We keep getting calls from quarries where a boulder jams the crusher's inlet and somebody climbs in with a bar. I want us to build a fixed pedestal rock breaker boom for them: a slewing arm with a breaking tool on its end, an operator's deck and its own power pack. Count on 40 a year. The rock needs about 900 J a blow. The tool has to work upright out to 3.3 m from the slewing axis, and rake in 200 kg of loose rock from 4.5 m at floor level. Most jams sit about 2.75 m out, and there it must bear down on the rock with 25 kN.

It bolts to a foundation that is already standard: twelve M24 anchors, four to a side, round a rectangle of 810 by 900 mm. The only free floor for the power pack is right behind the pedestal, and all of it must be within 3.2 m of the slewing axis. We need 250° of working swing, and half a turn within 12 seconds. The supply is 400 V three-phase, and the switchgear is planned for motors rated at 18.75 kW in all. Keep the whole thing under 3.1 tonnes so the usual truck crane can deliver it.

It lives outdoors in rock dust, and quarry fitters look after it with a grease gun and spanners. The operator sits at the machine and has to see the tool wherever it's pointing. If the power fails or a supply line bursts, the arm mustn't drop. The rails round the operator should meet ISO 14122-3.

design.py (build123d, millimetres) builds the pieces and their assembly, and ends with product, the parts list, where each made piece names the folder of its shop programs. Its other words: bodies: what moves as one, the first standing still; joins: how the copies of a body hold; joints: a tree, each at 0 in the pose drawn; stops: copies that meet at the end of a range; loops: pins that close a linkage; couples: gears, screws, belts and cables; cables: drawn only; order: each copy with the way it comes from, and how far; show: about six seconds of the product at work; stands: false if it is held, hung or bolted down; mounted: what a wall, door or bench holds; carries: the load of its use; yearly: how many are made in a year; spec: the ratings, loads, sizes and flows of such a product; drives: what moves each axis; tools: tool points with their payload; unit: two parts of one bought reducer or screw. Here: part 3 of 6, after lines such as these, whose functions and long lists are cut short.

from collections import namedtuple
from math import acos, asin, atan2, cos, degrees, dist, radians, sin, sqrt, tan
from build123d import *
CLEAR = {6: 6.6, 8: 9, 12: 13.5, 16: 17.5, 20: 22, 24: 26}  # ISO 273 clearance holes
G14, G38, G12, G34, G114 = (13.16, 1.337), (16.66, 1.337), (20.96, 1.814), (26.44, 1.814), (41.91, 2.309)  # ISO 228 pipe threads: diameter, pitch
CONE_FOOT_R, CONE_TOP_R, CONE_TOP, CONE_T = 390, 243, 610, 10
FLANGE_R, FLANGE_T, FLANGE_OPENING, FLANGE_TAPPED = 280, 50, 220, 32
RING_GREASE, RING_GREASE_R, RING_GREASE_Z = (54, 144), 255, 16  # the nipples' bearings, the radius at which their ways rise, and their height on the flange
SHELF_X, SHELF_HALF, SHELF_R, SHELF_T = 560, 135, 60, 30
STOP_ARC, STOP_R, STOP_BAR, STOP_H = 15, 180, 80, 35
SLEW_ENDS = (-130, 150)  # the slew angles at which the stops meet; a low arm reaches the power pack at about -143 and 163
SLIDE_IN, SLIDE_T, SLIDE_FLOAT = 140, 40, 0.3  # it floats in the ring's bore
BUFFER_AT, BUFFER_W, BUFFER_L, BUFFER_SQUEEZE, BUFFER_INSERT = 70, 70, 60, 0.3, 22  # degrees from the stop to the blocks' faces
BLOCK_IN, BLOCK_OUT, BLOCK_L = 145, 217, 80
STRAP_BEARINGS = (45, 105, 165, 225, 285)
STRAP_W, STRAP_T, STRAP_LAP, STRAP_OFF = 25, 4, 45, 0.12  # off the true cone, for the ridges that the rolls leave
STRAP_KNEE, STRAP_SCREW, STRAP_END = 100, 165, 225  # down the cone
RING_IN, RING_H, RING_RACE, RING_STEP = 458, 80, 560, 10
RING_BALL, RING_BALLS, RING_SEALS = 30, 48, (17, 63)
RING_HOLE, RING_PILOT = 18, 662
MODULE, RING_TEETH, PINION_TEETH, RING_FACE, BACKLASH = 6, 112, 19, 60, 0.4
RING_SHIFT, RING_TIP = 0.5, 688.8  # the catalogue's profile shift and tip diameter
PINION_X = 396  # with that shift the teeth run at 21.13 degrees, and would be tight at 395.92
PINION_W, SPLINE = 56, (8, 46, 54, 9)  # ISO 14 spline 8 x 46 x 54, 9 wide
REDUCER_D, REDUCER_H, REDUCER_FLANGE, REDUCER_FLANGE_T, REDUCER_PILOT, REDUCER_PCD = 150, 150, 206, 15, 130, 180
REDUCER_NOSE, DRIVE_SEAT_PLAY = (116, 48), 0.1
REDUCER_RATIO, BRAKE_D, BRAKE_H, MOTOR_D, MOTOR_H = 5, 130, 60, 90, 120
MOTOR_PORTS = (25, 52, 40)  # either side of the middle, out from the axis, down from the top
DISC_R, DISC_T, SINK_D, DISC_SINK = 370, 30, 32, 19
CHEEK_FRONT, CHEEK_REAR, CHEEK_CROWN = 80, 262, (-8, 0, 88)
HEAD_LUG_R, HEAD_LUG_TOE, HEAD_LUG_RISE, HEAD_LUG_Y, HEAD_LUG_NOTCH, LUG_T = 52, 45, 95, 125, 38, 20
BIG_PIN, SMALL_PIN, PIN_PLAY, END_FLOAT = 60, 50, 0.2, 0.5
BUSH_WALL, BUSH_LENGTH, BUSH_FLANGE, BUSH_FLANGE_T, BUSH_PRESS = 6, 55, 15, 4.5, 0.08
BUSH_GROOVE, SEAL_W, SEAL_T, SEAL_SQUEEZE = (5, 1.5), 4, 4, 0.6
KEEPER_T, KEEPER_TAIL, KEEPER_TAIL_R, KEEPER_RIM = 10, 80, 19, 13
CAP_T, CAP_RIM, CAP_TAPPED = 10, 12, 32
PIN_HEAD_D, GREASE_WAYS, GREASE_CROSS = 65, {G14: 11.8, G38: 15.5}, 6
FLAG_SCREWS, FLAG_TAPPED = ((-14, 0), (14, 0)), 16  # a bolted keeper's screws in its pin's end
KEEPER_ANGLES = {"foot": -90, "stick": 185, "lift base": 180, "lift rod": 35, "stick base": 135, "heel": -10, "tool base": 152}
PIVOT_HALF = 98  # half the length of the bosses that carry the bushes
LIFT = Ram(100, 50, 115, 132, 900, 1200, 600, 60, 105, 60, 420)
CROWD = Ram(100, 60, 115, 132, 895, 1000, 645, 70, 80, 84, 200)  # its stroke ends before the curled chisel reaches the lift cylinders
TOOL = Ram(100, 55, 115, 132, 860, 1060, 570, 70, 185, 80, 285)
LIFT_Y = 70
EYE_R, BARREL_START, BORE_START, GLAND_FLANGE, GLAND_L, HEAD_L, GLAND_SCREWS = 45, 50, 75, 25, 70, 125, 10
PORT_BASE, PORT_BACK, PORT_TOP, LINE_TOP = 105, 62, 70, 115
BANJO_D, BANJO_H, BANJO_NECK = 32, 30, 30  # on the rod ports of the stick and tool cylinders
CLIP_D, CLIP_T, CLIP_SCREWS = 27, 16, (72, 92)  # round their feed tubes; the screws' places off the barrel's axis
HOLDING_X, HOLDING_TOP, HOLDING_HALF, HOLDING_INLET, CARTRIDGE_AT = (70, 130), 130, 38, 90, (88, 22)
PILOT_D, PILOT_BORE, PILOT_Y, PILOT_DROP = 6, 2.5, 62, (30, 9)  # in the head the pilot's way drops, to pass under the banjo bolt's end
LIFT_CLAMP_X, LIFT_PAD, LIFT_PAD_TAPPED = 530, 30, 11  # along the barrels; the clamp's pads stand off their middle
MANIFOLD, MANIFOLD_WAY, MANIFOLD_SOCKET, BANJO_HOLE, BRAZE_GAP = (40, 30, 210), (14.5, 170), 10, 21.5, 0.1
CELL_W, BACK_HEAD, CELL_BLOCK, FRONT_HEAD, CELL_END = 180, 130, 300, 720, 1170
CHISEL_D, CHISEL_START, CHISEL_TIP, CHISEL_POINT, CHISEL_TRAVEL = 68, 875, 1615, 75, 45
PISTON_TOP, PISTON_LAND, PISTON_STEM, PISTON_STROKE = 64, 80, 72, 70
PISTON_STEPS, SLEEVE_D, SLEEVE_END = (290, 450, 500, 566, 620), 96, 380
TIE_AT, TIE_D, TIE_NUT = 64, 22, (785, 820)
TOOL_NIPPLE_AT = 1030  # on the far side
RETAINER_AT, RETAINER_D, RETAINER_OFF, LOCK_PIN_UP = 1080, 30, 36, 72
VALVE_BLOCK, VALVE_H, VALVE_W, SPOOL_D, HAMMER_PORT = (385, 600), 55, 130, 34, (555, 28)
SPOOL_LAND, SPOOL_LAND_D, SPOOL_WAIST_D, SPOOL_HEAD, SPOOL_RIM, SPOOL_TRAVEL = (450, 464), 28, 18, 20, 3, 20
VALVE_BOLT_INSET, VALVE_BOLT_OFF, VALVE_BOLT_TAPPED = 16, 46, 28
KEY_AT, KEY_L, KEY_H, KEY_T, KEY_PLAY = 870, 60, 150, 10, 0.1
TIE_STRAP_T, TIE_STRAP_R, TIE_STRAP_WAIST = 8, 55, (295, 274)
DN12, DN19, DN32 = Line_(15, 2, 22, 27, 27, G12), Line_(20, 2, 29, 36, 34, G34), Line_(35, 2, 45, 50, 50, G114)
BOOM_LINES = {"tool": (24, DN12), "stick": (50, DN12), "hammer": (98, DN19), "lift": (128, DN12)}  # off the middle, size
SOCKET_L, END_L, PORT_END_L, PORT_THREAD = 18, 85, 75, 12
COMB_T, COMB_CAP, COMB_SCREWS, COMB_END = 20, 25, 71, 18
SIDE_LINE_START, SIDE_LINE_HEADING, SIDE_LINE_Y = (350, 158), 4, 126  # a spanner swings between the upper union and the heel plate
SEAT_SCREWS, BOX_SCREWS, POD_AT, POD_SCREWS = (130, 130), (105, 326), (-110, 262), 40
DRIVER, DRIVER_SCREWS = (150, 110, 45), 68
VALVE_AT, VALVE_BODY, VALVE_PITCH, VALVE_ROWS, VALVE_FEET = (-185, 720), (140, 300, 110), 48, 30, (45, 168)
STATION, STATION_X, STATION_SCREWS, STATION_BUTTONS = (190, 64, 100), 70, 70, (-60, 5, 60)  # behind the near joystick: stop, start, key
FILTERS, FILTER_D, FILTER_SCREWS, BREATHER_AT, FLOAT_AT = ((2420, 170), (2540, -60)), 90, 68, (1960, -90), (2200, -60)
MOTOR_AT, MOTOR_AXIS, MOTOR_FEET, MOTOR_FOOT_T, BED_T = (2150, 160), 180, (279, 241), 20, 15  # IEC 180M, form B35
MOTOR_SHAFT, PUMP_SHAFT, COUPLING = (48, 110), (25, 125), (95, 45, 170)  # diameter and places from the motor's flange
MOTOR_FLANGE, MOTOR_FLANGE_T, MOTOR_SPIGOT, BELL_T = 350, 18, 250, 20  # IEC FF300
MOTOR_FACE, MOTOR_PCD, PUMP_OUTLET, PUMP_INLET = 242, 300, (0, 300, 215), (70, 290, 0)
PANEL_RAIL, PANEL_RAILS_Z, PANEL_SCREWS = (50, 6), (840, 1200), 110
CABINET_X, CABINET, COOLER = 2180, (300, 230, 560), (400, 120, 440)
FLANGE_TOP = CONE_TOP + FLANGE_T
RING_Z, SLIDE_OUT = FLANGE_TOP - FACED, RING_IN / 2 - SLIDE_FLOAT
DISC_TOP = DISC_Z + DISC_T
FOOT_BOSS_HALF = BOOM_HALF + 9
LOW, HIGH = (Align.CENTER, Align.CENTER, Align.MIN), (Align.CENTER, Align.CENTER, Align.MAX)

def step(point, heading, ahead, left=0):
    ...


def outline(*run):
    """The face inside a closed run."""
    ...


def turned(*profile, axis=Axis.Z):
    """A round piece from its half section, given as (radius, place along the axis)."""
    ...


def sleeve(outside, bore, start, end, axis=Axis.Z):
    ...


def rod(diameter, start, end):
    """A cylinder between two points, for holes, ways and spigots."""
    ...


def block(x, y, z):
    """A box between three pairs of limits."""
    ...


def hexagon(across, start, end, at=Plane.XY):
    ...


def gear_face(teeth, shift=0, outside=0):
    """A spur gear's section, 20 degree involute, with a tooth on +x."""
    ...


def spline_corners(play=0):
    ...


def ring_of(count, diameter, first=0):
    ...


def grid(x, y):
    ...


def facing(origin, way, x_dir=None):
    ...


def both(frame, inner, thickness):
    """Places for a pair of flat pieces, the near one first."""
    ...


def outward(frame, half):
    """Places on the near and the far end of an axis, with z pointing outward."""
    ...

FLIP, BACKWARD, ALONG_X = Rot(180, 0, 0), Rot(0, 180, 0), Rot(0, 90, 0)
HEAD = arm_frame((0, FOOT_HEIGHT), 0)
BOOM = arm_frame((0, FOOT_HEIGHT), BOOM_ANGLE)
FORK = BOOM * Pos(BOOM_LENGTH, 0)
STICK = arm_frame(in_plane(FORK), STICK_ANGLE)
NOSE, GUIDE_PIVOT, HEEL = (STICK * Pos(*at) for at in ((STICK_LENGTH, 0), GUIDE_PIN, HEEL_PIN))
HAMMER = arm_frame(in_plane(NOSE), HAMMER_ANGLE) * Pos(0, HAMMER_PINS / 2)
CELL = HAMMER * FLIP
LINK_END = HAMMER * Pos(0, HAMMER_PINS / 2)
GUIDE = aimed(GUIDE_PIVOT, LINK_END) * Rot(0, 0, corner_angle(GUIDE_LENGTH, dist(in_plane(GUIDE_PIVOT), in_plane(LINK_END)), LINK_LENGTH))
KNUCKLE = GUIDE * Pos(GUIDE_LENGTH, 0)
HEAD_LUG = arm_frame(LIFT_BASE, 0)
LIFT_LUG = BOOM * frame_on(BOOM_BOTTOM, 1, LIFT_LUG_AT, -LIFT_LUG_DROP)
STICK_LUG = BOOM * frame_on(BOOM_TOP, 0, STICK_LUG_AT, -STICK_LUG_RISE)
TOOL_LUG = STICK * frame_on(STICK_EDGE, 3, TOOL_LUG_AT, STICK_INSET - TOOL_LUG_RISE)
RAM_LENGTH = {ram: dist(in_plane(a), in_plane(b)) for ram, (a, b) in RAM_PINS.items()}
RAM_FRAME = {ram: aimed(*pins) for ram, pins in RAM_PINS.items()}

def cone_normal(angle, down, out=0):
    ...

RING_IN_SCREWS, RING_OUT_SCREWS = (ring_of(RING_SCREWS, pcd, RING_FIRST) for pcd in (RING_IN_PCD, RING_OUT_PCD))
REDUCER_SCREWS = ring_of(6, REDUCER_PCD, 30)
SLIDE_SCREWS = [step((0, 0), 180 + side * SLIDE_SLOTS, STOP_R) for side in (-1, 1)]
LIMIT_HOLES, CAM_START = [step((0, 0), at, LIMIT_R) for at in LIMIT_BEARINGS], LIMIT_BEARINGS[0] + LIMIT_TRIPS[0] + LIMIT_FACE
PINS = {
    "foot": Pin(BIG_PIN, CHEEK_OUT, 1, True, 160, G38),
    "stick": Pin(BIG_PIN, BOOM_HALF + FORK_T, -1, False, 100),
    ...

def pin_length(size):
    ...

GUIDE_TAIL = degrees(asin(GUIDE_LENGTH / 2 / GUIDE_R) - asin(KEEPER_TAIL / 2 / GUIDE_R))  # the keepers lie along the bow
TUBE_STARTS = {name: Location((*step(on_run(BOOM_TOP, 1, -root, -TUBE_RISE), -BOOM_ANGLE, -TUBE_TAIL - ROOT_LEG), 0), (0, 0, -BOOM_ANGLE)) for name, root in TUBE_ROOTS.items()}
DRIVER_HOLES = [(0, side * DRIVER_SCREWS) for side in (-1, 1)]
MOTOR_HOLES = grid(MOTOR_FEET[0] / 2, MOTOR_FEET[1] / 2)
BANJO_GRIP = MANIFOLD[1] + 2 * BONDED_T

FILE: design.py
def make_banjo_bolt():
    """DIN 7643, G1/2. Oil runs round its neck to the cross hole, however it is turned."""
    high, r, neck = BANJO_GRIP, G12[0] / 2, 8.5
    with BuildPart() as bolt:
        add(turned((5, -high - PORT_THREAD), (r, -high - PORT_THREAD), (r, 8 - high), (neck, 10 - high), (neck, -10), (r, -8), (r, 0), (0, 0), (0, -10), (5, -10)))
        add(hexagon(27, 0, 10))
        add(rod(9, (0, -12, -high / 2), (0, 12, -high / 2)), mode=Mode.SUBTRACT)
    return bolt.part


def make_screw_plug():
    """DIN 908 M16 x 1.5"""
    with BuildPart() as plug:
        add(turned((0, -PORT_THREAD), (8, -PORT_THREAD), (8, 0), (10.5, 0), (10.5, 3), (0, 3)))
        add(hexagon(8, -4.5, 3), mode=Mode.SUBTRACT)
    return plug.part


# ================================================================ Bought: slew ring and drive
def raceway():
    return Pos(0, 0, RING_H / 2) * Solid.make_torus(RING_RACE / 2, RING_BALL / 2 + 0.1)


def make_ring_inner():
    top = RING_H - RING_STEP
    with BuildPart() as ring:
        add(sleeve(RING_RACE - 2, RING_IN, 0, top))
        add([raceway(), *(sleeve(RING_RACE, RING_RACE - 7, z - 3.2, z + 3.2) for z in RING_SEALS)], mode=Mode.SUBTRACT)
        with Locations(*RING_IN_SCREWS):
            Hole(RING_HOLE / 2)
        for at in RING_GREASE:
            way = lambda r, z: (*step((0, 0), at, r), z)
            add(rod(GREASE_CROSS, way(RING_GREASE_R, 0), way(RING_GREASE_R, RING_H / 2 + GREASE_CROSS / 2)), mode=Mode.SUBTRACT)
            add(rod(GREASE_CROSS - 2, way(RING_GREASE_R, RING_H / 2), way(RING_RACE / 2, RING_H / 2)), mode=Mode.SUBTRACT)
    return ring.part


def make_ring_outer():
    teeth = gear_face(RING_TEETH, RING_SHIFT, RING_TIP)
    with BuildPart() as ring:
        with BuildSketch(Plane.XY.offset(RING_STEP)):
            add(teeth)
        extrude(amount=RING_FACE)
        add(sleeve(RING_PILOT, RING_RACE, RING_STEP + RING_FACE, RING_H))
        Hole(RING_RACE / 2 + 1)
        add(raceway(), mode=Mode.SUBTRACT)
        with Locations(*RING_OUT_SCREWS):
            Hole(RING_HOLE / 2)
    return ring.part


def make_ring_balls():
    """The balls and their spacers, as one chain."""
    centres = [(*at, RING_H / 2) for at in ring_of(RING_BALLS, RING_RACE)]
    with BuildPart() as balls:
        with Locations(*centres):
            Sphere(RING_BALL / 2)
        add([rod(RING_BALL / 2, Vector(a) * 0.75 + Vector(b) * 0.25, Vector(a) * 0.25 + Vector(b) * 0.75) for a, b in zip(centres, centres[1:] + centres[:1])])
    return balls.part


def make_ring_seal():
    """Lies in a groove of the inner race, and presses on the outer."""
    return sleeve(RING_RACE + 2 + 2 * SEAL_SQUEEZE, RING_RACE - 7, -2.5, 2.5)


PINION_SEAT = RING_Z - CONE_TOP + RING_STEP + (RING_FACE - PINION_W) / 2  # the drive's origin is its flange face, under the shelf
CARRIER = (-REDUCER_H + 15, -REDUCER_H + 75)
PLANET_R, PLANET_D, SUN_D, REDUCER_BEARINGS = 38, 46, 26, (-68, 13)


def make_reducer_housing():
    nose, top = REDUCER_NOSE[0] / 2, REDUCER_NOSE[1]
    with BuildPart() as housing:
        add(turned((SUN_D / 2 + 2, -REDUCER_H), (REDUCER_D / 2, -REDUCER_H), (REDUCER_D / 2, -REDUCER_FLANGE_T), (REDUCER_FLANGE / 2, -REDUCER_FLANGE_T),
                   (REDUCER_FLANGE / 2, 0), (REDUCER_PILOT / 2, 0), (REDUCER_PILOT / 2, SHELF_T), (nose, SHELF_T), (nose, top), (32.6, top), (32.6, 36), (50, 36),
                   (50, 13), (43, 13), (43, -45), (50, -45), (50, -68), (62, -68), (62, CARRIER[0] - 3), (SUN_D / 2 + 2, CARRIER[0] - 3)))
        with Locations(*REDUCER_SCREWS):
            Hole(CLEAR[12] / 2)
    return housing.part


def make_reducer_bearing():
    """Taper roller bearing 32013"""
    return sleeve(100, 65.1, 0, 23)


def make_reducer_output():
    """Splined shaft, planet carrier and three planets."""
    top = PINION_SEAT + PINION_W - END_FLOAT
    with BuildPart() as shaft:
        add(rod(65, (0, 0, CARRIER[1]), (0, 0, PINION_SEAT)))
        with BuildSketch(Plane.XY.offset(PINION_SEAT)):
            Polygon(*spline_corners(0.05), align=None)
        extrude(amount=top - PINION_SEAT)
        add(rod(116, (0, 0, CARRIER[1] - 18), (0, 0, CARRIER[1])))
        for at in ring_of(3, 2 * PLANET_R):
            add(rod(PLANET_D, (*at, CARRIER[0]), (*at, CARRIER[1] - 18)))
        add(rod(16, (0, 0, top), (0, 0, top - CAP_TAPPED)), mode=Mode.SUBTRACT)
    return shaft.part

def make_reducer_sun():
    return turned((0, -REDUCER_H), (SUN_D / 2, -REDUCER_H), (SUN_D / 2, CARRIER[0]), (SUN_D / 2 + 1.5, CARRIER[0]), (SUN_D / 2 + 1.5, CARRIER[1] - 19), (0, CARRIER[1] - 19))


def make_brake_housing():
    """Spring-applied plate brake, released by the motor's oil."""
    top, low = -REDUCER_H, -REDUCER_H - BRAKE_H
    return turned((SUN_D / 2 + 2, low), (BRAKE_D / 2, low), (BRAKE_D / 2, top), (SUN_D / 2 + 2, top), (SUN_D / 2 + 2, top - 19.8), (51, top - 19.8), (51, top - 40.2), (SUN_D / 2 + 2, top - 40.2))


def make_motor_housing():
    top = -REDUCER_H - BRAKE_H
    apart, out, down = MOTOR_PORTS
    with BuildPart() as housing:
        add(rod(MOTOR_D, (0, 0, top), (0, 0, top - MOTOR_H)))
        chamfer(housing.edges().sort_by(Axis.Z)[0], 8)
        add(block((0, out), (-apart - 20, apart + 20), (top - down - 22, top - down + 22)))
        add(rod(SUN_D + 0.2, (0, 0, top), (0, 0, top - 70)), mode=Mode.SUBTRACT)
        add(rod(70, (0, 0, top - 70), (0, 0, top - 105)), mode=Mode.SUBTRACT)
        for y in (-apart, apart):
            add(rod(G12[0], (out, y, top - down), (out - PORT_THREAD - 2, y, top - down)), mode=Mode.SUBTRACT)
            add(rod(8, (out, y, top - down), (0, y, top - down)), mode=Mode.SUBTRACT)
            add(rod(8, (0, y, top - down + 4), (0, y, top - 71)), mode=Mode.SUBTRACT)
    return housing.part


def make_motor_shaft():
    """Shaft, brake plates and the orbiting star."""
    top = -REDUCER_H
    with BuildPart() as shaft:
        add(rod(SUN_D, (0, 0, top), (0, 0, top - BRAKE_H - 71)))
        add(rod(100, (0, 0, top - 20), (0, 0, top - 40)))
        add(hexagon(56, top - BRAKE_H - 104.5, top - BRAKE_H - 70.5))
    return shaft.part


# ================================================================ Bought: cylinders. The barrel's origin is its base pin, the rod's its own pin.
def piston_length(ram):
    return ram.nose - GLAND_L - BORE_START - ram.stroke


def ram_eye(ram, neck):
    with BuildPart() as eye:
        Cylinder(EYE_R, ram.eye)
        add(block(sorted((0, neck)), (-EYE_R + 8, EYE_R - 8), (1 - ram.eye / 2, ram.eye / 2 - 1)))
        add(rod(10, (0, -EYE_R + 5, 0), (0, -EYE_R - 8, 0)))  # grease nipple
        Hole(SMALL_PIN / 2 + BUSH_WALL)
    return eye.part


LIFT_PAD_TOP = PORT_TOP + BANJO_GRIP / 2 - COMB_CAP


def ram_barrel(ram):
    """Honed tube, base eye, head collar, tube band, and the base's block. A lift cylinder has its counterbalance valve in that block,
    opened by a pilot tube from the rod port, and two pads for the raise tube's clamp; on the others the block carries the holding valve,
    and the band a bolted clip round the feed tube."""
    r, head, end, port = ram.tube / 2, ram.head / 2, ram.nose - GLAND_FLANGE, ram.nose - PORT_BACK
    top = PORT_TOP if ram == LIFT else LINE_TOP - BANJO_H / 2
    with BuildPart() as barrel:
        add(turned((0, BARREL_START), (r - 8, BARREL_START), (r, BARREL_START + 8), (r, ram.band - 12), (r + 3, ram.band - 12), (r + 3, ram.band + 12), (r, ram.band + 12),
                   (r, ram.nose - HEAD_L), (head, ram.nose - HEAD_L + 8), (head, end), (0, end), axis=Axis.X))
        add(ram_eye(ram, BARREL_START))
        add(block((BARREL_START + 8, PORT_BASE + 22), (30, PORT_TOP), (-22, 22)))
        add(rod(36, (port, 0, 0), (port, top, 0)))
        if ram == LIFT:
            add(hexagon(19, -30, 30, Plane((BORE_START + 8, PORT_TOP - 12, 0))))  # the valve's cartridge and its adjuster
            for z in (-LIFT_PAD, LIFT_PAD):
                add(block((LIFT_CLAMP_X - COMB_T / 2, LIFT_CLAMP_X + COMB_T / 2), (30, LIFT_PAD_TOP), (z - 10, z + 10)))
                add(rod(8, (LIFT_CLAMP_X, LIFT_PAD_TOP, z), (LIFT_CLAMP_X, LIFT_PAD_TOP - LIFT_PAD_TAPPED, z)), mode=Mode.SUBTRACT)
            add(rod(PILOT_D, (PORT_BASE, PILOT_Y, 0), (port, PILOT_Y, 0)))
            back, drop = PILOT_DROP
            add([rod(PILOT_BORE, (PORT_BASE + 14, PILOT_Y, 0), (port - back + 1, PILOT_Y, 0)), rod(PILOT_BORE, (port - back, PILOT_Y, 0), (port, PILOT_Y - drop, 0))], mode=Mode.SUBTRACT)
        else:
            front, rear = ram.band + 12, ram.band - 12
            add([block((rear, front), (r - 5, LINE_TOP), (-CLIP_T / 2, CLIP_T / 2)), rod(CLIP_D, (rear, LINE_TOP, 0), (front, LINE_TOP, 0))])
            add(rod(DN12.tube, (rear, LINE_TOP, 0), (front, LINE_TOP, 0)), mode=Mode.SUBTRACT)
            add([hexagon(13, -CLIP_T / 2 - 6, CLIP_T / 2 + 6, Plane((ram.band, y, 0))) for y in CLIP_SCREWS])
        add(rod(ram.bore, (BORE_START, 0, 0), (end, 0, 0)), mode=Mode.SUBTRACT)
        add(rod(30, (BORE_START - 14, 0, 0), (BORE_START, 0, 0)), mode=Mode.SUBTRACT)
        way = PORT_TOP - 15.5
        add(rod(10, (port, 0, 0), (port, top, 0)), mode=Mode.SUBTRACT)
        add(rod(7, (PORT_BASE, PORT_TOP, 0), (PORT_BASE, way - 4, 0)), mode=Mode.SUBTRACT)
        add(rod(6, (PORT_BASE, way, 0), (BORE_START - 11, way, 0)), mode=Mode.SUBTRACT)
        add(rod(8, (BORE_START - 7, way + 4, 0), (BORE_START - 7, 0, 0)), mode=Mode.SUBTRACT)
        for x in (PORT_BASE, port) if ram == LIFT else (port,):
            add(rod(G12[0], (x, top, 0), (x, top - PORT_THREAD - 1, 0)), mode=Mode.SUBTRACT)
    return barrel.part


def ram_gland(ram):
    r, bore, face = ram.rod / 2 + 0.1, ram.bore / 2, ram.nose
    with BuildPart() as gland:
        add(turned((r, face - GLAND_L), (bore - 5, face - GLAND_L), (bore - 5, face - 54), (bore, face - 54), (bore, face - GLAND_FLANGE), (ram.head / 2, face - GLAND_FLANGE),
                   (ram.head / 2, face - 2), (ram.head / 2 - 2, face), (r, face), axis=Axis.X))
        add(ram_rod_seal(ram), mode=Mode.SUBTRACT)
        add(ram_wiper(ram), mode=Mode.SUBTRACT)
        for y, z in ring_of(GLAND_SCREWS, ram.head - 22):
            add(rod(16, (face, y, z), (face + 10, y, z)) - hexagon(8, 4, 10, Plane((face, y, z), z_dir=(1, 0, 0))))
    return gland.part


def ram_rod_seal(ram):
    return sleeve(ram.rod + 12, ram.rod, ram.nose - 36, ram.nose - 26, Axis.X)


def ram_wiper(ram):
    return sleeve(ram.rod + 10, ram.rod, ram.nose - 6, ram.nose + 3, Axis.X)


def ram_rod(ram):
    """The rod, with the bolt that holds the piston."""
    tail = BORE_START - ram.closed
    shoulder = tail + piston_length(ram) - 10
    with BuildPart() as shaft:
        add(rod(ram.rod, (shoulder, 0, 0), (-ram.neck, 0, 0)))
        add(rod(27, (tail + 18, 0, 0), (shoulder, 0, 0)))
        add(hexagon(41, tail + 2, tail + 18, Plane.YZ))
    return shaft.part


def ram_rod_eye(ram):
    with BuildPart() as eye:
        add(ram_eye(ram, -EYE_R - 12))
        add(turned((0, -ram.neck), (ram.collar / 2 - 3, -ram.neck), (ram.collar / 2, 3 - ram.neck), (ram.collar / 2, -EYE_R - 14), (ram.eye / 2 - 3, -EYE_R - 8), (0, -EYE_R - 8), axis=Axis.X))
    return eye.part


def ram_eye_bush(ram):
    return sleeve(SMALL_PIN + 2 * BUSH_WALL, SMALL_PIN, -ram.eye / 2, ram.eye / 2)


def ram_piston(ram):
    tail, r = BORE_START - ram.closed, ram.bore / 2 - 0.2
    front = tail + piston_length(ram)
    with BuildPart() as piston:
        add(turned((26, tail), (r, tail), (r, front), (ram.rod / 2, front), (ram.rod / 2, front - 10), (13.5, front - 10), (13.5, tail + 18), (26, tail + 18), axis=Axis.X))
        add(ram_piston_seal(ram), mode=Mode.SUBTRACT)
        add(ram_wear_ring(ram), mode=Mode.SUBTRACT)
    return piston.part


def ram_piston_seal(ram):
    tail = BORE_START - ram.closed
    return sleeve(ram.bore, ram.bore - 14, tail + 14, tail + 24, Axis.X)


def ram_wear_ring(ram):
    tail = BORE_START - ram.closed
    return sleeve(ram.bore - 0.1, ram.bore - 6, tail + 32, tail + 52, Axis.X)


# On the stick and tool cylinders both hoses come to the holding valve, by two short tubes; a steel feed tube runs from it to the rod port.
LINE_BEND, LINE_SOCKET, LINE_OUT, LINE_DROP = 30, 12, 114, 22
LINE_FOOT, STICK_TAILS = PORT_TOP - PORT_THREAD - 1, 24
TAILS = {
    CROWD: [("FEED", LINE_SOCKET + 30)],
    TOOL: [("FEED", LINE_OUT - HOLDING_HALF + LINE_SOCKET - LINE_BEND), ("BEND", 90, LINE_BEND), ("FEED", LINE_TOP - LINE_BEND + LINE_DROP)],
}
TAIL_STARTS = {  # to the base, to the rod side
    CROWD: [Pos(HOLDING_X[0] + LINE_SOCKET, LINE_TOP, side * STICK_TAILS) * BACKWARD for side in (-1, 1)],
    TOOL: [facing((HOLDING_INLET, LINE_TOP, side * (HOLDING_HALF - LINE_SOCKET)), (side, 0, 0), (0, 0, side)) for side in (-1, 1)],
}


def rod_port_banjo(ram):
    """The banjo eye that the feed tube is brazed into, and its hollow bolt."""
    x, foot = ram.nose - PORT_BACK, LINE_TOP - BANJO_H / 2
    with BuildPart() as banjo:
        add([rod(BANJO_D, (x, foot, 0), (x, foot + BANJO_H, 0)), rod(DN12.tube + 6, (x, LINE_TOP, 0), (x - BANJO_NECK, LINE_TOP, 0))])
        add([hexagon(DN12.nut, 0, 10, Plane((x, foot + BANJO_H, 0), z_dir=(0, 1, 0))), rod(G12[0], (x, foot, 0), (x, foot - PORT_THREAD, 0))])
        add(rod(12, (x, foot - PORT_THREAD, 0), (x, LINE_TOP + 8, 0)), mode=Mode.SUBTRACT)
        add(rod(10, (x, LINE_TOP, 0), (x - BANJO_NECK, LINE_TOP, 0)), mode=Mode.SUBTRACT)
        add(rod(DN12.tube, (x - BANJO_NECK + LINE_SOCKET, LINE_TOP, 0), (x - BANJO_NECK, LINE_TOP, 0)), mode=Mode.SUBTRACT)
    return banjo.part


def rod_feed(ram):
    return sleeve(DN12.tube, DN12.tube - 2 * DN12.wall, HOLDING_X[1] - LINE_SOCKET, ram.nose - PORT_BACK - BANJO_NECK + LINE_SOCKET, Axis.X)


def holding_valve(ram):
    """Twin counterbalance valve, set at 21 MPa: one cartridge in each line, opened by the other line's pressure at 4.5 : 1.
    Only steel lies between it and the piston, so the cylinder stays locked both ways if a hose bursts. Its poppets and crossed pilot ways are inside the unit."""
    (rear, front), (y, off) = HOLDING_X, CARTRIDGE_AT
    outlet = front - LINE_SOCKET
    with BuildPart() as valve:
        add(block(HOLDING_X, (PORT_TOP, HOLDING_TOP), (-HOLDING_HALF, HOLDING_HALF)))
        for z, start in zip((-off, off), TAIL_STARTS[ram]):
            add([hexagon(22, 0, 14, Plane((front, y, z), z_dir=(1, 0, 0))), rod(12, (front, y, z), (front + 30, y, z))])
            add(rod(18, (rear + 10, y, z), (front - 4, y, z)), mode=Mode.SUBTRACT)
            add(start * rod(DN12.tube, (0, 0, 0), (LINE_SOCKET, 0, 0)), mode=Mode.SUBTRACT)
            add(start * rod(10, (-LINE_SOCKET, 0, 0), (0, 0, 0)), mode=Mode.SUBTRACT)
            add(rod(7, (HOLDING_INLET, LINE_TOP, 0.9 * z), (HOLDING_INLET, y, 0.9 * z)), mode=Mode.SUBTRACT)
        add(rod(8, (PORT_BASE, y, -off), (PORT_BASE, y, 5)), mode=Mode.SUBTRACT)
        add(rod(7, (PORT_BASE, y, 0), (PORT_BASE, PORT_TOP, 0)), mode=Mode.SUBTRACT)
        add(rod(7, (outlet - 5, y, off), (outlet - 5, LINE_TOP, 0)), mode=Mode.SUBTRACT)
        add(rod(10, (outlet - 10, LINE_TOP, 0), (front, LINE_TOP, 0)), mode=Mode.SUBTRACT)
        add(rod(DN12.tube, (outlet, LINE_TOP, 0), (front, LINE_TOP, 0)), mode=Mode.SUBTRACT)
    return valve.part


# ================================================================ Bought: the hammer's power cell; y is toward the stick
TIES = grid(TIE_AT, TIE_AT)
GALLERY_D = PISTON_LAND + 12
# Near the top of its stroke the piston's lower land opens the pilot gallery to pressure; just before the blow its groove opens it to the return.
GALLERIES = {"upper": (385, 405), "return": (510, 532), "pilot": (558, 566), "lower": (622, 640)}
RETURN_X, PILOT_X = (sum(GALLERIES[name]) / 2 for name in ("return", "pilot"))
SPOOL_Y, SPOOL = CELL_W / 2 + VALVE_H / 2, (395, 518)
CELL_WAYS = [  # pressure to the lower chamber and the valve, return, valve to the upper chamber, pilot line
    ((HAMMER_PORT[0], CELL_W / 2 + VALVE_H, HAMMER_PORT[1]), (HAMMER_PORT[0], 62, HAMMER_PORT[1]), (631, 62, HAMMER_PORT[1]), (631, 25, HAMMER_PORT[1])),
    ((HAMMER_PORT[0], SPOOL_Y, HAMMER_PORT[1]), (470, SPOOL_Y, HAMMER_PORT[1]), (470, SPOOL_Y, 0)),
    ((HAMMER_PORT[0], CELL_W / 2 + VALVE_H, -HAMMER_PORT[1]), (HAMMER_PORT[0], 62, -HAMMER_PORT[1]), (RETURN_X, 62, -HAMMER_PORT[1]), (RETURN_X, 25, -HAMMER_PORT[1])),
    ((HAMMER_PORT[0], SPOOL_Y, -HAMMER_PORT[1]), (425, SPOOL_Y, -HAMMER_PORT[1]), (425, SPOOL_Y, 0)),
    ((447, SPOOL_Y, 0), (447, 66, 0), (395, 66, 0), (395, 30, 0)),
    ((SPOOL[1] - 2, SPOOL_Y, 0), (PILOT_X, SPOOL_Y, 0), (PILOT_X, 30, 0)),
]
THRUST_RING, UPPER_BUSH, LOWER_BUSH = (CHISEL_START + 15, CHISEL_START + 45), (CHISEL_START + 45, 1010), (RETAINER_AT + 18, CELL_END)
TOOL_BUSH_D = 95
VALVE_BOLTS = [(x, side * VALVE_BOLT_OFF) for x in (VALVE_BLOCK[0] + VALVE_BOLT_INSET, VALVE_BLOCK[1] - VALVE_BOLT_INSET) for side in (-1, 1)]


def cell_block(start, end, tie_end=None):
    with BuildPart() as body:
        with BuildSketch(Plane.YZ.offset(start)) as face:
            Rectangle(CELL_W, CELL_W)
            chamfer(face.vertices(), 6)
        extrude(amount=end - start)
        for y, z in TIES:
            add(rod(TIE_D + 1, (start, y, z), (tie_end or end, y, z)), mode=Mode.SUBTRACT)
    return body.part


def oil_ways():
    """Each drilling runs a little past the one that it meets, and the crosswise ones are the narrower."""
    ways = []
    for way in CELL_WAYS:
        for a, b in zip(way, way[1:]):
            ahead = (Vector(b) - Vector(a)).normalized()
            ways.append(rod(14 if ahead.X else 12, Vector(a) - ahead * 8, Vector(b) + ahead * 8))
    return ways


def make_back_head():
    """Holds the nitrogen; its charging valve stands on the side toward the stick."""
    with BuildPart() as head:
        add(cell_block(BACK_HEAD, CELL_BLOCK))
        add(hexagon(27, 0, 14, Plane((BACK_HEAD + 60, CELL_W / 2, 0), z_dir=(0, 1, 0))))
        add(rod(SLEEVE_D - 6, (BACK_HEAD + 35, 0, 0), (CELL_BLOCK, 0, 0)), mode=Mode.SUBTRACT)
        add(rod(5, (BACK_HEAD + 60, 0, 0), (BACK_HEAD + 60, CELL_W / 2, 0)), mode=Mode.SUBTRACT)
    return head.part


def make_cell_cylinder():
    with BuildPart() as body:
        add(cell_block(CELL_BLOCK, FRONT_HEAD))
        bores = [(SLEEVE_D, CELL_BLOCK, SLEEVE_END), (PISTON_LAND + 0.1, SLEEVE_END, GALLERIES["lower"][0]), (PISTON_STEM + 0.1, CELL_BLOCK, FRONT_HEAD)]
        for diameter, start, end in bores + [(GALLERY_D, *ends) for ends in GALLERIES.values()]:
            add(rod(diameter, (start, 0, 0), (end, 0, 0)), mode=Mode.SUBTRACT)
        add([make_stem_seal(), *oil_ways()], mode=Mode.SUBTRACT)
        for x, z in VALVE_BOLTS:
            add(rod(12, (x, CELL_W / 2, z), (x, CELL_W / 2 - VALVE_BOLT_TAPPED, z)), mode=Mode.SUBTRACT)
    return body.part


def make_valve_housing():
    x, z = HAMMER_PORT
    top = CELL_W / 2 + VALVE_H
    with BuildPart() as housing:
        add(block(VALVE_BLOCK, (CELL_W / 2, top), (-VALVE_W / 2, VALVE_W / 2)))
        for along, off in VALVE_BOLTS:
            add(rod(CLEAR[12], (along, CELL_W / 2, off), (along, top, off)), mode=Mode.SUBTRACT)
        for diameter, start in ((SPOOL_LAND_D, SPOOL[0]), (SPOOL_D, SPOOL_LAND[1])):
            add(rod(diameter + 0.1, (start, SPOOL_Y, 0), (SPOOL[1], SPOOL_Y, 0)), mode=Mode.SUBTRACT)
        add(oil_ways(), mode=Mode.SUBTRACT)
        for side in (-z, z):
            add(rod(G34[0], (x, top, side), (x, top - PORT_THREAD - 2, side)), mode=Mode.SUBTRACT)
    return housing.part


def make_valve_spool():
    """Pressure between its land and its larger head holds it as drawn, with the upper chamber open to the return.
    The pilot line pushes on the head, and moves the land across the port, which puts pressure on the piston's top."""
    head, land, waist = SPOOL_D / 2, SPOOL_LAND_D / 2, SPOOL_WAIST_D / 2
    tail, (a, b), neck, end = SPOOL[0] + SPOOL_TRAVEL, SPOOL_LAND, SPOOL[1] - SPOOL_HEAD, SPOOL[1]
    return turned((0, tail), (waist, tail), (waist, a), (land, a), (land, b), (waist, b), (waist, neck), (head, neck), (head, end),
                  (head - SPOOL_RIM, end), (head - SPOOL_RIM, end - SPOOL_RIM), (0, end - SPOOL_RIM), axis=Axis.X)


def make_seal_sleeve():
    with BuildPart() as piece:
        add(sleeve(SLEEVE_D, PISTON_TOP + 0.1, CELL_BLOCK, SLEEVE_END, Axis.X))
        add([make_gas_seal(), make_step_seal()], mode=Mode.SUBTRACT)
    return piece.part


def make_gas_seal():
    return sleeve(PISTON_TOP + 14, PISTON_TOP, CELL_BLOCK + 12, CELL_BLOCK + 22, Axis.X)


def make_step_seal():
    return sleeve(PISTON_TOP + 12, PISTON_TOP, SLEEVE_END - 30, SLEEVE_END - 22, Axis.X)


def make_stem_seal():
    return sleeve(PISTON_STEM + 14, PISTON_STEM, FRONT_HEAD - 35, FRONT_HEAD - 23, Axis.X)


def make_hammer_piston():
    a, b, c, d, e = PISTON_STEPS
    top, land, stem = PISTON_TOP / 2, PISTON_LAND / 2, PISTON_STEM / 2
    return turned((0, a), (top, a), (top, b), (land, b), (land, c), (stem, c), (stem, d), (land, d), (land, e), (stem, e), (stem, CHISEL_START - 30),
                  (stem - 8, CHISEL_START), (0, CHISEL_START), axis=Axis.X)


def make_front_head():
    with BuildPart() as head:
        add(cell_block(FRONT_HEAD, CELL_END, TIE_NUT[1] + 5))
        add(rod(PISTON_STEM + 6, (FRONT_HEAD, 0, 0), (THRUST_RING[0], 0, 0)), mode=Mode.SUBTRACT)
        add(rod(CHISEL_D + 4, (FRONT_HEAD, 0, 0), (CELL_END, 0, 0)), mode=Mode.SUBTRACT)
        for start, end in ((THRUST_RING[0], UPPER_BUSH[1]), LOWER_BUSH):
            add(rod(TOOL_BUSH_D, (start, 0, 0), (end, 0, 0)), mode=Mode.SUBTRACT)
        for y, z in TIES:
            add(block(TIE_NUT, sorted((y * 0.68, y * 2)), sorted((z * 0.68, z * 2))), mode=Mode.SUBTRACT)
        for side in (-1, 1):
            groove = KEY_L / 2 + KEY_PLAY
            add(block((KEY_AT - groove, KEY_AT + groove), (-CELL_W, CELL_W), sorted((side * (CELL_W / 2 - KEY_T - 1), side * CELL_W))), mode=Mode.SUBTRACT)
        add(rod(RETAINER_D, (RETAINER_AT, -LOCK_PIN_UP + 7, RETAINER_OFF), (RETAINER_AT, CELL_W, RETAINER_OFF)), mode=Mode.SUBTRACT)
        add(rod(G14[0], (TOOL_NIPPLE_AT, 0, -CELL_W / 2), (TOOL_NIPPLE_AT, 0, PORT_THREAD - CELL_W / 2)), mode=Mode.SUBTRACT)
        add(rod(GREASE_CROSS, (TOOL_NIPPLE_AT, 0, -CELL_W / 2), (TOOL_NIPPLE_AT, 0, 0)), mode=Mode.SUBTRACT)
        add(rod(14, (RETAINER_AT, LOCK_PIN_UP, -CELL_W), (RETAINER_AT, LOCK_PIN_UP, CELL_W)), mode=Mode.SUBTRACT)
    return head.part


def make_upper_tool_bush():
    """Thrust ring and upper bush."""
    out, bore = TOOL_BUSH_D / 2, CHISEL_D / 2 + 0.5
    return turned((bore - 5, THRUST_RING[0]), (out, THRUST_RING[0]), (out, UPPER_BUSH[1]), (bore, UPPER_BUSH[1]), (bore, UPPER_BUSH[0]), (bore - 5, UPPER_BUSH[0]), axis=Axis.X)


def make_lower_tool_bush():
    return sleeve(TOOL_BUSH_D, CHISEL_D + 1, *LOWER_BUSH, Axis.X)


def make_retainer_pin():
    with BuildPart() as piece:
        add(rod(RETAINER_D, (RETAINER_AT, 7 - LOCK_PIN_UP, RETAINER_OFF), (RETAINER_AT, LOCK_PIN_UP - 7, RETAINER_OFF)))
    return piece.part


def make_lock_pin():
    """Spring pin across the retainer's hole."""
    with BuildPart() as piece:
        add(rod(14, (RETAINER_AT, LOCK_PIN_UP, -20), (RETAINER_AT, LOCK_PIN_UP, CELL_W / 2 - 6)))
        add(rod(9, (RETAINER_AT, LOCK_PIN_UP, -20), (RETAINER_AT, LOCK_PIN_UP, CELL_W / 2)), mode=Mode.SUBTRACT)
    return piece.part


def make_tie_rod():
    """With its washer, top nut and the round nut in the front head's window."""
    with BuildPart() as tie:
        add(rod(TIE_D, (BACK_HEAD - 30, 0, 0), (TIE_NUT[1], 0, 0)))
        add(rod(42, (BACK_HEAD - 5, 0, 0), (BACK_HEAD, 0, 0)))
        add(hexagon(34, BACK_HEAD - 26, BACK_HEAD - 5, Plane.YZ))
        add(rod(38, (TIE_NUT[0], 0, 0), (TIE_NUT[1] - 3, 0, 0)))
    return tie.part


def make_chisel():
    """Moil point, drawn pressed home; the flat lets it drop until the retainer stops it."""
    r = CHISEL_D / 2
    with BuildPart() as chisel:
        add(turned((0, CHISEL_START), (r - 5.5, CHISEL_START), (r - 5.5, UPPER_BUSH[0]), (r, UPPER_BUSH[0]), (r, CHISEL_TIP - CHISEL_POINT), (5, CHISEL_TIP), (0, CHISEL_TIP), axis=Axis.X))
        with BuildSketch(Plane.XZ):
            with Locations((RETAINER_AT - CHISEL_TRAVEL / 2 + 0.5, RETAINER_OFF)):
                SlotCenterToCenter(CHISEL_TRAVEL, RETAINER_D + 1)
        extrude(amount=CHISEL_D, both=True, mode=Mode.SUBTRACT)
    return chisel.part


# ================================================================ Bought: controls on the deck
VALVE_SECTIONS = ("supply", "slew", "lift", "hammer", "stick", "tool")
VALVE_PORTS = {(name, side): (side * VALVE_ROWS, (k - 2.5) * VALVE_PITCH) for k, name in enumerate(VALVE_SECTIONS) for side in (-1, 1)}
VALVE_SIZES = {name: DN19 if name in ("supply", "hammer") else DN12 for name in VALVE_SECTIONS}


def make_control_valve():
    """Inlet with relief valve and five sections, ports downward, solenoids ahead. Behind are the spindles for a loose override lever, which is kept in the cabinet."""
    wide, long, high = VALVE_BODY
    with BuildPart() as valve:
        Box(wide, long, high - 25, align=LOW)
        Box(wide, 2 * VALVE_FEET[1] + 24, 12, align=LOW)
        for name in VALVE_SECTIONS:
            y = VALVE_PORTS[name, 1][1]
            add(block((-wide / 2, wide / 2), (y - VALVE_PITCH / 2 + 1, y + VALVE_PITCH / 2 - 1), (0, high)))
            if name == "supply":
                add(hexagon(32, high, high + 45, Plane((0, y, 0))))
                continue
            add([rod(36, (-wide / 2, y, z), (-wide / 2 - 60, y, z)) for z in (32, 78)])
            add(block((wide / 2, wide / 2 + 45), (y - 16, y + 16), (30, 80)))
            add(hexagon(10, 80, 95, Plane((wide / 2 + 25, y, 0))))
        add(block((-wide / 2 - 42, -wide / 2 - 18), (VALVE_PORTS["slew", 1][1], VALVE_PORTS["tool", 1][1]), (32, 78)))  # the solenoids' wiring duct
        for (name, _), at in VALVE_PORTS.items():
            add(rod(VALVE_SIZES[name].thread[0], (*at, 0), (*at, PORT_THREAD + 2)), mode=Mode.SUBTRACT)
            add(rod(14, (*at, 0), (*at, 55)), mode=Mode.SUBTRACT)
        for x in (-VALVE_ROWS, VALVE_ROWS):
            add(rod(18, (x, 10 - long / 2, 55), (x, long / 2 - 10, 55)), mode=Mode.SUBTRACT)
        with Locations(*grid(*VALVE_FEET)):
            Hole(CLEAR[8] / 2)
    return valve.part


def make_seat():
    """Faces -x; its switch lies under the cushion."""
    with BuildPart() as seat_:
        with BuildSketch(Plane.XZ):
            add(outline((-190, 75, 45), (215, 80, 50), (290, 535, 45), (135, 180, -45), (-185, 100, 45)))
        extrude(amount=215, both=True)
        fillet(seat_.faces().filter_by(Axis.Y).edges(), 25)
        with Locations((0, -SEAT_SCREWS[1]), (0, SEAT_SCREWS[1])):
            Box(2 * SEAT_SCREWS[0] + 40, 40, 35, align=LOW)
        with Locations(*grid(*SEAT_SCREWS)):
            Hole(8 / 2, 20)
    return seat_.part


def make_joystick():
    """Two axes and a thumb switch, on its pod."""
    with BuildPart() as pod:
        Box(2 * POD_SCREWS + 40, 64, 170, align=LOW)
        fillet(pod.edges().filter_by(Axis.Z), 14)
        add(turned((0, 170), (30, 170), (24, 185), (27, 192), (18, 205), (21, 212), (11, 228), (15, 250), (19, 300), (21, 330), (14, 345), (0, 348)))
        with Locations((-POD_SCREWS, 0), (POD_SCREWS, 0)):
            Hole(8 / 2, 20)
    return pod.part


def make_driver_case():
    long, wide, high = DRIVER
    with BuildPart() as case:
        Box(long, wide, high, align=LOW)
        Box(30, 2 * DRIVER_SCREWS + 20, 4, align=LOW)
        add(block((3 - long / 2, long / 2 - 3), (3 - wide / 2, wide / 2 - 3), (12, high - 3)), mode=Mode.SUBTRACT)
        add([rod(18, (end * long / 2, y, PLUG_Z), (end * (long / 2 + PLUG_L), y, PLUG_Z)) for end, y in DRIVER_PLUGS.values()])
        add([rod(10, (end * (long / 2 - 5), y, PLUG_Z), (end * (long / 2 + 12), y, PLUG_Z)) for end, y in DRIVER_PLUGS.values()], mode=Mode.SUBTRACT)
        add(rod(3, (0, 0, high - 5), (0, 0, high)), mode=Mode.SUBTRACT)  # breather
        with Locations(*DRIVER_HOLES):
            Hole(CLEAR[6] / 2)
    return case.part


PLUG_Z, PLUG_L = 28, 20
DRIVER_PLUGS = {"far joystick": (-1, -36), "valve": (-1, 0), "near joystick": (-1, 36),  # the end of the case, and the place across it
                "station": (1, 44), "seat": (1, 22), "supply": (1, 0), "near limit": (1, -22), "far limit": (1, -44)}


def make_driver_board():
    """Controller, ten solenoid outputs and the slew's two cut-off relays."""
    with BuildPart() as board:
        add(block((-68, 68), (-48, 48), (12, 13.6)))
        with Locations((15, 0, 13.6)):
            with GridLocations(18, 64, 5, 2):
                Box(10, 14, 4.5, align=LOW)
            Box(16, 16, 1.6, align=LOW)
        with Locations((-52, 0, 13.6)):
            Box(14, 84, 12, align=LOW)
    return board.part


def make_stop_button():
    """22 mm, IEC 60947-5-5; the panel's face is z = 0."""
    return turned((0, -22), (11, -22), (11, 0), (15, 0), (15, 10), (11, 10), (11, 20), (20, 20), (20, 30), (12, 37), (0, 38))


def make_start_button():
    return turned((0, -22), (11, -22), (11, 0), (15, 0), (15, 12), (11, 12), (11, 10), (0, 10))


def make_key_switch():
    with BuildPart() as switch:
        add(turned((0, -22), (11, -22), (11, 0), (15, 0), (15, 12), (9, 12), (9, 18), (0, 18)))
        add(block((-11, 11), (-1, 1), (18, 42)))
    return switch.part


def make_control_station():
    """A sealed box beside the seat, 600 from the operator's shoulder, for the stop button, the start button and the key switch."""
    long, wide, high = STATION
    with BuildPart() as box:
        Box(long, wide, high, align=LOW)
        fillet(box.edges().filter_by(Axis.Z), 8)
        add(block((4 - long / 2, long / 2 - 4), (4 - wide / 2, wide / 2 - 4), (24, high - 4)), mode=Mode.SUBTRACT)
        add([rod(10, (0, 0, 0), (0, 0, 24)), *(rod(22, (x, 0, high - 4), (x, 0, high)) for x in STATION_BUTTONS)], mode=Mode.SUBTRACT)
        with Locations((-STATION_SCREWS, 0), (STATION_SCREWS, 0)):
            Hole(8 / 2, 20)
    return box.part


# ================================================================ Bought: the power pack's units
PUMP_SCREWS = ring_of(4, MOTOR_PCD, 45)
CABLE_GLAND, GLAND_WALL = 25, 14  # a gland's length, and how much wider it is than its cable
MOTOR_GLAND = (-220, 160 + CABLE_GLAND, 0)


def make_pump_motor():
    """Its axis is y, its feet stand below it, and its terminal box is on the -x side."""
    with BuildPart() as motor:
        with BuildSketch(Plane.XZ.offset(-170)):
            Circle(145)
            with PolarLocations(150, 17, start_angle=-30, angular_range=255):
                Rectangle(50, 6)
        extrude(amount=370)
        add([rod(330, (0, -200, 0), (0, -330, 0)), rod(250, (0, 170, 0), (0, MOTOR_FACE, 0)), rod(MOTOR_FLANGE, (0, MOTOR_FACE - MOTOR_FLANGE_T, 0), (0, MOTOR_FACE, 0))])
        add(rod(MOTOR_SPIGOT - 0.05, (0, MOTOR_FACE, 0), (0, MOTOR_FACE + 5, 0)))
        add([block((-255, -130), (0, 160), (-80, 80)), rod(20 + GLAND_WALL, Vector(MOTOR_GLAND) - (0, CABLE_GLAND, 0), MOTOR_GLAND)])
        for side in (-1, 1):
            add(block(sorted((side * 60, side * 170)), (-145, 145), (-MOTOR_AXIS, MOTOR_FOOT_T - MOTOR_AXIS)))
            add(block(sorted((side * 60, side * 100)), (-145, 145), (-MOTOR_AXIS, -100)))
        add([rod(172, (0, -150, 0), (0, 150, 0)), rod(55.1, (0, -190, 0), (0, MOTOR_FACE + 5, 0))], mode=Mode.SUBTRACT)
        for x, y in MOTOR_HOLES:
            add(rod(14.5, (x, y, -MOTOR_AXIS), (x, y, MOTOR_FOOT_T - MOTOR_AXIS)), mode=Mode.SUBTRACT)
        for x, z in PUMP_SCREWS:
            add(rod(18.5, (x, MOTOR_FACE, z), (x, MOTOR_FACE - MOTOR_FLANGE_T, z)), mode=Mode.SUBTRACT)
    return motor.part


def make_motor_rotor():
    with BuildPart() as rotor:
        add([rod(170, (0, -149.5, 0), (0, 149.5, 0)), rod(55, (0, -188, 0), (0, MOTOR_FACE, 0)), rod(MOTOR_SHAFT[0], (0, 0, 0), (0, MOTOR_FACE + MOTOR_SHAFT[1], 0))])
        add(block((-7, 7), (MOTOR_FACE + COUPLING[1], MOTOR_FACE + MOTOR_SHAFT[1]), (0, MOTOR_SHAFT[0] / 2 + 3.5)))  # key
    return rotor.part


def make_pump_shaft():
    with BuildPart() as shaft:
        add([rod(PUMP_SHAFT[0], (0, PUMP_SHAFT[1], 0), (0, 330, 0)), rod(66, (0, 262, 0), (0, 318, 0))])
        add(block((-4, 4), (PUMP_SHAFT[1], COUPLING[2]), (0, PUMP_SHAFT[0] / 2 + 3)))  # key
    return shaft.part


def make_coupling():
    """Jaw coupling with its spider, keyed to both shafts."""
    diameter, start, end = COUPLING
    with BuildPart() as coupling:
        add(rod(diameter, (0, start, 0), (0, end, 0)))
        add([rod(MOTOR_SHAFT[0], (0, start, 0), (0, MOTOR_SHAFT[1], 0)), block((-7, 7), (start, MOTOR_SHAFT[1]), (0, MOTOR_SHAFT[0] / 2 + 3.8)),
             rod(PUMP_SHAFT[0], (0, start, 0), (0, end, 0)), block((-4, 4), (start, end), (0, PUMP_SHAFT[0] / 2 + 3.3))], mode=Mode.SUBTRACT)
    return coupling.part


def make_pump():
    """Bell housing, gear pump, and the relief valve and pressure filter on its outlet."""
    with BuildPart() as pump:
        add(Rot(-90, 0, 0) * turned((MOTOR_SPIGOT / 2, 0), (MOTOR_FLANGE / 2, 0), (MOTOR_FLANGE / 2, BELL_T), (126, BELL_T), (85, 190), (0, 190), (0, 178), (78, 178),
                                    (118, 6), (MOTOR_SPIGOT / 2, 6)))
        add(block((-PUMP_INLET[0], PUMP_INLET[0]), (190, 350), (-85, 85)))
        add(block((-45, 45), (255, 345), (85, PUMP_OUTLET[2])))
        add(rod(80, (0, 345, 150), (0, 520, 150)))
        add([rod(PUMP_SHAFT[0] + 0.1, (0, 170, 0), (0, 332, 0)), rod(66.2, (0, 261.8, 0), (0, 318.2, 0))], mode=Mode.SUBTRACT)
        add([rod(31, PUMP_INLET, (20, *PUMP_INLET[1:])), rod(16, PUMP_OUTLET, (*PUMP_OUTLET[:2], 20))], mode=Mode.SUBTRACT)
        add(rod(G34[0], PUMP_OUTLET, Vector(PUMP_OUTLET) - (0, 0, 20)), mode=Mode.SUBTRACT)
        add(rod(G114[0], PUMP_INLET, Vector(PUMP_INLET) - (20, 0, 0)), mode=Mode.SUBTRACT)
        for x, z in PUMP_SCREWS:
            add(rod(16, (x, 0, z), (x, BELL_T, z)), mode=Mode.SUBTRACT)
    return pump.part


FILTER_PORT = (0, 55, 38)


def tank_filter(size):
    """A tank-top filter."""
    with BuildPart() as housing:
        add(turned((0, -320), (22, -320), (22, -240), (FILTER_D / 2, -230), (FILTER_D / 2, 0), (52, 0), (52, 70), (40, 85), (0, 85)))
        Box(2 * FILTER_SCREWS + 24, 30, 10, align=LOW)
        add(rod(size.thread[0] + 16, (0, 0, FILTER_PORT[2]), FILTER_PORT))
        add([rod(size.thread[0], FILTER_PORT, (0, 0, FILTER_PORT[2])), rod(36, (0, 0, -320), (0, 0, 60))], mode=Mode.SUBTRACT)
        with Locations((-FILTER_SCREWS, 0), (FILTER_SCREWS, 0)):
            Hole(CLEAR[8] / 2)
    return housing.part


def make_breather():
    return turned((8, -PORT_THREAD), (G34[0] / 2, -PORT_THREAD), (G34[0] / 2, 0), (18, 0), (18, 20), (38, 20), (38, 60), (30, 68), (0, 68), (0, 50), (8, 50))


def make_level_switch():
    with BuildPart() as switch:
        add(turned((0, -220), (9, -220), (9, -170), (4, -170), (4, -PORT_THREAD), (G12[0] / 2, -PORT_THREAD), (G12[0] / 2, 0), (12, 0), (12, 45), (0, 45)))
        add(hexagon(27, 0, 10))
    return switch.part


PANEL_GRID = grid(PANEL_SCREWS, (PANEL_RAILS_Z[1] - PANEL_RAILS_Z[0]) / 2)
CABINET_GLANDS = {  # the cable's diameter, and where its gland stands, pointing outward
    **{name: (d, Pos(x, -CABINET[1] / 2, -CABINET[2] / 2) * FLIP) for name, d, x in (("mains", 25, 110), ("earth", 8, -125), ("motor", 20, -85), ("control", 14, -30))},
    "fan": (10, Pos(CABINET[0] / 2, -60) * ALONG_X),
    "level": (6, Pos(20, -CABINET[1]) * Rot(90, 0, 0)),
}
COOLER_PORTS = [(side * 160, -COOLER[1] / 2, -COOLER[2] / 2) for side in (-1, 1)]


def make_starter_cabinet():
    """Its back is y = 0; the door, with isolator, stop button, start button and lamps, is on the -x side."""
    wide, deep, high = CABINET
    with BuildPart() as cabinet:
        Box(wide, deep, high, align=(Align.CENTER, Align.MAX, Align.CENTER))
        add(block((-wide / 2 - 12, -wide / 2), (8 - deep, -8), (8 - high / 2, high / 2 - 8)))
        for diameter, y, z in ((50, -deep / 2, 40), (36, -deep / 2 - 45, 130), (28, -deep / 2 + 45, 130), (20, -deep / 2 - 45, 205), (20, -deep / 2 + 45, 205)):
            add(rod(diameter, (-wide / 2, y, z), (-wide / 2 - 30, y, z)))
        add([at * rod(d + GLAND_WALL, (0, 0, 0), (0, 0, CABLE_GLAND)) for d, at in CABINET_GLANDS.values()])
        for x, z in PANEL_GRID:
            add(rod(8, (x, 0, z), (x, -20, z)), mode=Mode.SUBTRACT)
    return cabinet.part


def make_oil_cooler():
    wide, deep, high = COOLER
    with BuildPart() as cooler:
        Box(wide, deep, high, align=(Align.CENTER, Align.MAX, Align.CENTER))
        add([rod(340, (0, -deep, 0), (0, -deep - 45, 0)), rod(120, (0, -deep, 0), (0, -deep - 130, 0))])
        for x, z in PANEL_GRID:
            add(rod(8, (x, 0, z), (x, -20, z)), mode=Mode.SUBTRACT)
        for at in COOLER_PORTS:
            add(rod(G34[0], at, Vector(at) + (0, 0, 20)), mode=Mode.SUBTRACT)
    return cooler.part


# ================================================================ Where the pieces stand
UPRIGHT, Z_ON_Y = Rot(90, 0, 0), Rot(-90, 0, 0)
SIGNS = (-1, 1)


def along_x(x, y, z):
    return facing((x, y, z), (1, 0, 0), (0, 1, 0))

def along_y(x, y, z):
    return facing((x, y, z), (0, 1, 0), (-1, 0, 0))


def across(frame, thickness):
    """The place of a flat piece that stands square across a frame's x."""
    return frame * Pos(-thickness / 2, 0, 0) * ALONG_X


def centred(frame, thickness):
    return frame * Pos(0, 0, -thickness / 2)


def three_lugs(frame, inner):
    near, far = both(frame, inner, LUG_T)
    return [near, centred(frame, LUG_T), far]


def holes_of(frame, points, z=0, way=Location()):
    return [frame * Pos(x, y, z) * way for x, y in points]


def raised(places, by):
    return [at * Pos(0, 0, by) for at in places]


RING, DRIVE = Pos(0, 0, RING_Z), Pos(PINION_X, 0, CONE_TOP)
RING_SEATS, DISC_SEATS, NUT_SEATS = holes_of(RING, RING_IN_SCREWS, RING_H - RING_STEP), holes_of(Location(), RING_OUT_SCREWS, DISC_TOP - DISC_SINK), holes_of(RING, RING_OUT_SCREWS, RING_STEP, FLIP)
RING_NIPPLES = [Rot(0, 0, at) * Pos(FLANGE_R, 0, CONE_TOP + RING_GREASE_Z) * ALONG_X for at in RING_GREASE]
LIMITS = holes_of(Location(), LIMIT_HOLES, DISC_TOP)
SLIDE, WEB = Pos(0, 0, FLANGE_TOP) * Rot(0, 0, 180), along_x(-CHEEK_FRONT, 0, DISC_TOP)
STOP_BEARINGS = [side * (180 - STOP_ARC) - end for side, end in zip(SIGNS, SLEW_ENDS)]  # of the two under the disc
SLIDE_SLEEVES = holes_of(Location(), SLIDE_SCREWS, FLANGE_TOP)
BUFFER_BLOCKS = [SLIDE * Rot(0, 0, BUFFER_AT), SLIDE * Rot(0, 0, -BUFFER_AT) * Pos(0, 0, SLIDE_T) * FLIP]
BUFFERS = [at * Pos(STOP_R, 0, SLIDE_T / 2) * UPRIGHT for at in BUFFER_BLOCKS]
BUFFER_SEATS = [at * Pos(0, 0, -BLOCK_L) * FLIP for at in BUFFERS]
PINION_END = DRIVE * Pos(0, 0, PINION_SEAT + PINION_W)
STRAP_SEATS = [cone_normal(at, STRAP_SCREW, STRAP_OFF + STRAP_T) for at in STRAP_BEARINGS]
MOTOR_MOUTHS = [DRIVE * Pos(MOTOR_PORTS[1], side * MOTOR_PORTS[0], -REDUCER_H - BRAKE_H - MOTOR_PORTS[2]) * ALONG_X for side in SIGNS]

# The eleven pivots: the frame that the keeper is turned in, its angle there, and the pin.
PIVOTS = {
    "foot": (HEAD, KEEPER_ANGLES["foot"], PINS["foot"]),
    "stick": (FORK, KEEPER_ANGLES["stick"], PINS["stick"]),
    "lift base": (HEAD_LUG, KEEPER_ANGLES["lift base"], PINS["lift base"]),
    "lift rod": (LIFT_LUG, KEEPER_ANGLES["lift rod"], PINS["lift rod"]),
    "stick base": (STICK_LUG, KEEPER_ANGLES["stick base"], PINS["top lug"]),
    "heel": (HEEL, KEEPER_ANGLES["heel"], PINS["heel"]),
    "tool base": (TOOL_LUG, KEEPER_ANGLES["tool base"], PINS["top lug"]),
    "guide": (GUIDE, GUIDE_TAIL, PINS["link"]),
    "knuckle": (KNUCKLE, 180 - GUIDE_TAIL, PINS["link"]),
    "nose": (NOSE, 0, PINS["hammer"]),
    "link end": (LINK_END, 0, PINS["hammer"]),
}
PIN_AT = {name: outward(frame * Rot(0, 0, angle), size.half + KEEPER_T)[size.side > 0] * FLIP for name, (frame, angle, size) in PIVOTS.items()}
PIN_END = {name: PIN_AT[name] * Pos(0, 0, KEEPER_T * size.bolted + pin_length(size)) for name, (_, _, size) in PIVOTS.items()}
KEPT, STRAPPED = list(PIVOTS)[:9], list(PIVOTS)[9:]
CAPPED = [name for name in KEPT if PIVOTS[name][2].capped]
GREASED = [name for name, (_, _, size) in PIVOTS.items() if size.grease and size.nipple == G14]
KEEPER_SEATS = [*(PIN_AT[name] * Pos(KEEPER_TAIL, 0) * FLIP for name in KEPT), *holes_of(PIN_AT["lift base"], FLAG_SCREWS, 0, FLIP)]
CAP_SEATS = [at * Pos(0, 0, CAP_T) for at in [*(PIN_END[name] for name in CAPPED), PINION_END]]
PIN_STRAP_SEATS = [PIN_END[name] * Pos(0, 0, TIE_STRAP_T + CAP_T) for name in STRAPPED]
BIG_BUSHES = [*outward(BOOM, FOOT_BOSS_HALF), *outward(STICK, PIVOT_HALF)]
SMALL_BUSHES = [at for frame in (GUIDE_PIVOT, NOSE, KNUCKLE, LINK_END) for at in outward(frame, PIVOT_HALF)]
SEAL_SEAT = Pos(0, 0, BUSH_FLANGE_T - SEAL_T)
TOOL_NIPPLE = CELL * Pos(TOOL_NIPPLE_AT, 0, -CELL_W / 2) * FLIP
HAMMER_SIDES = (CELL, HAMMER)  # near, far; z points outward
ROD_FRAME = {ram: RAM_FRAME[ram] * Pos(RAM_LENGTH[ram], 0) for ram in RAM_FRAME}
LIFT_BARRELS, LIFT_RODS = ([frame * Pos(0, 0, side * LIFT_Y) for side in SIGNS] for frame in (RAM_FRAME[LIFT], ROD_FRAME[LIFT]))

# Tubes: where each starts, and its two ends, with z pointing out of the tube.
BOOM_TUBES = {name: [BOOM * TUBE_STARTS[name] * Pos(0, 0, side * off) for side in SIGNS] for name, (off, _) in BOOM_LINES.items()}
SIDE_TUBES = [STICK * Pos(*SIDE_LINE_START, side * SIDE_LINE_Y) * Rot(0, 0, SIDE_LINE_HEADING) for side in SIGNS]
MANIFOLDS = [RAM_FRAME[LIFT] * Pos(x, PORT_TOP + BANJO_GRIP / 2) * way for x, way in ((PORT_BASE, Location()), (LIFT.nose - PORT_BACK, BACKWARD))]
LIFT_TUBES = [at * Pos(MANIFOLD[0] / 2 - MANIFOLD_SOCKET, 0) * Z_ON_Y for at in MANIFOLDS]
TAIL_TUBES = {ram: [RAM_FRAME[ram] * at for at in starts] for ram, starts in TAIL_STARTS.items()}


def root_of(start):
    return start * Rot(0, -90, 0)
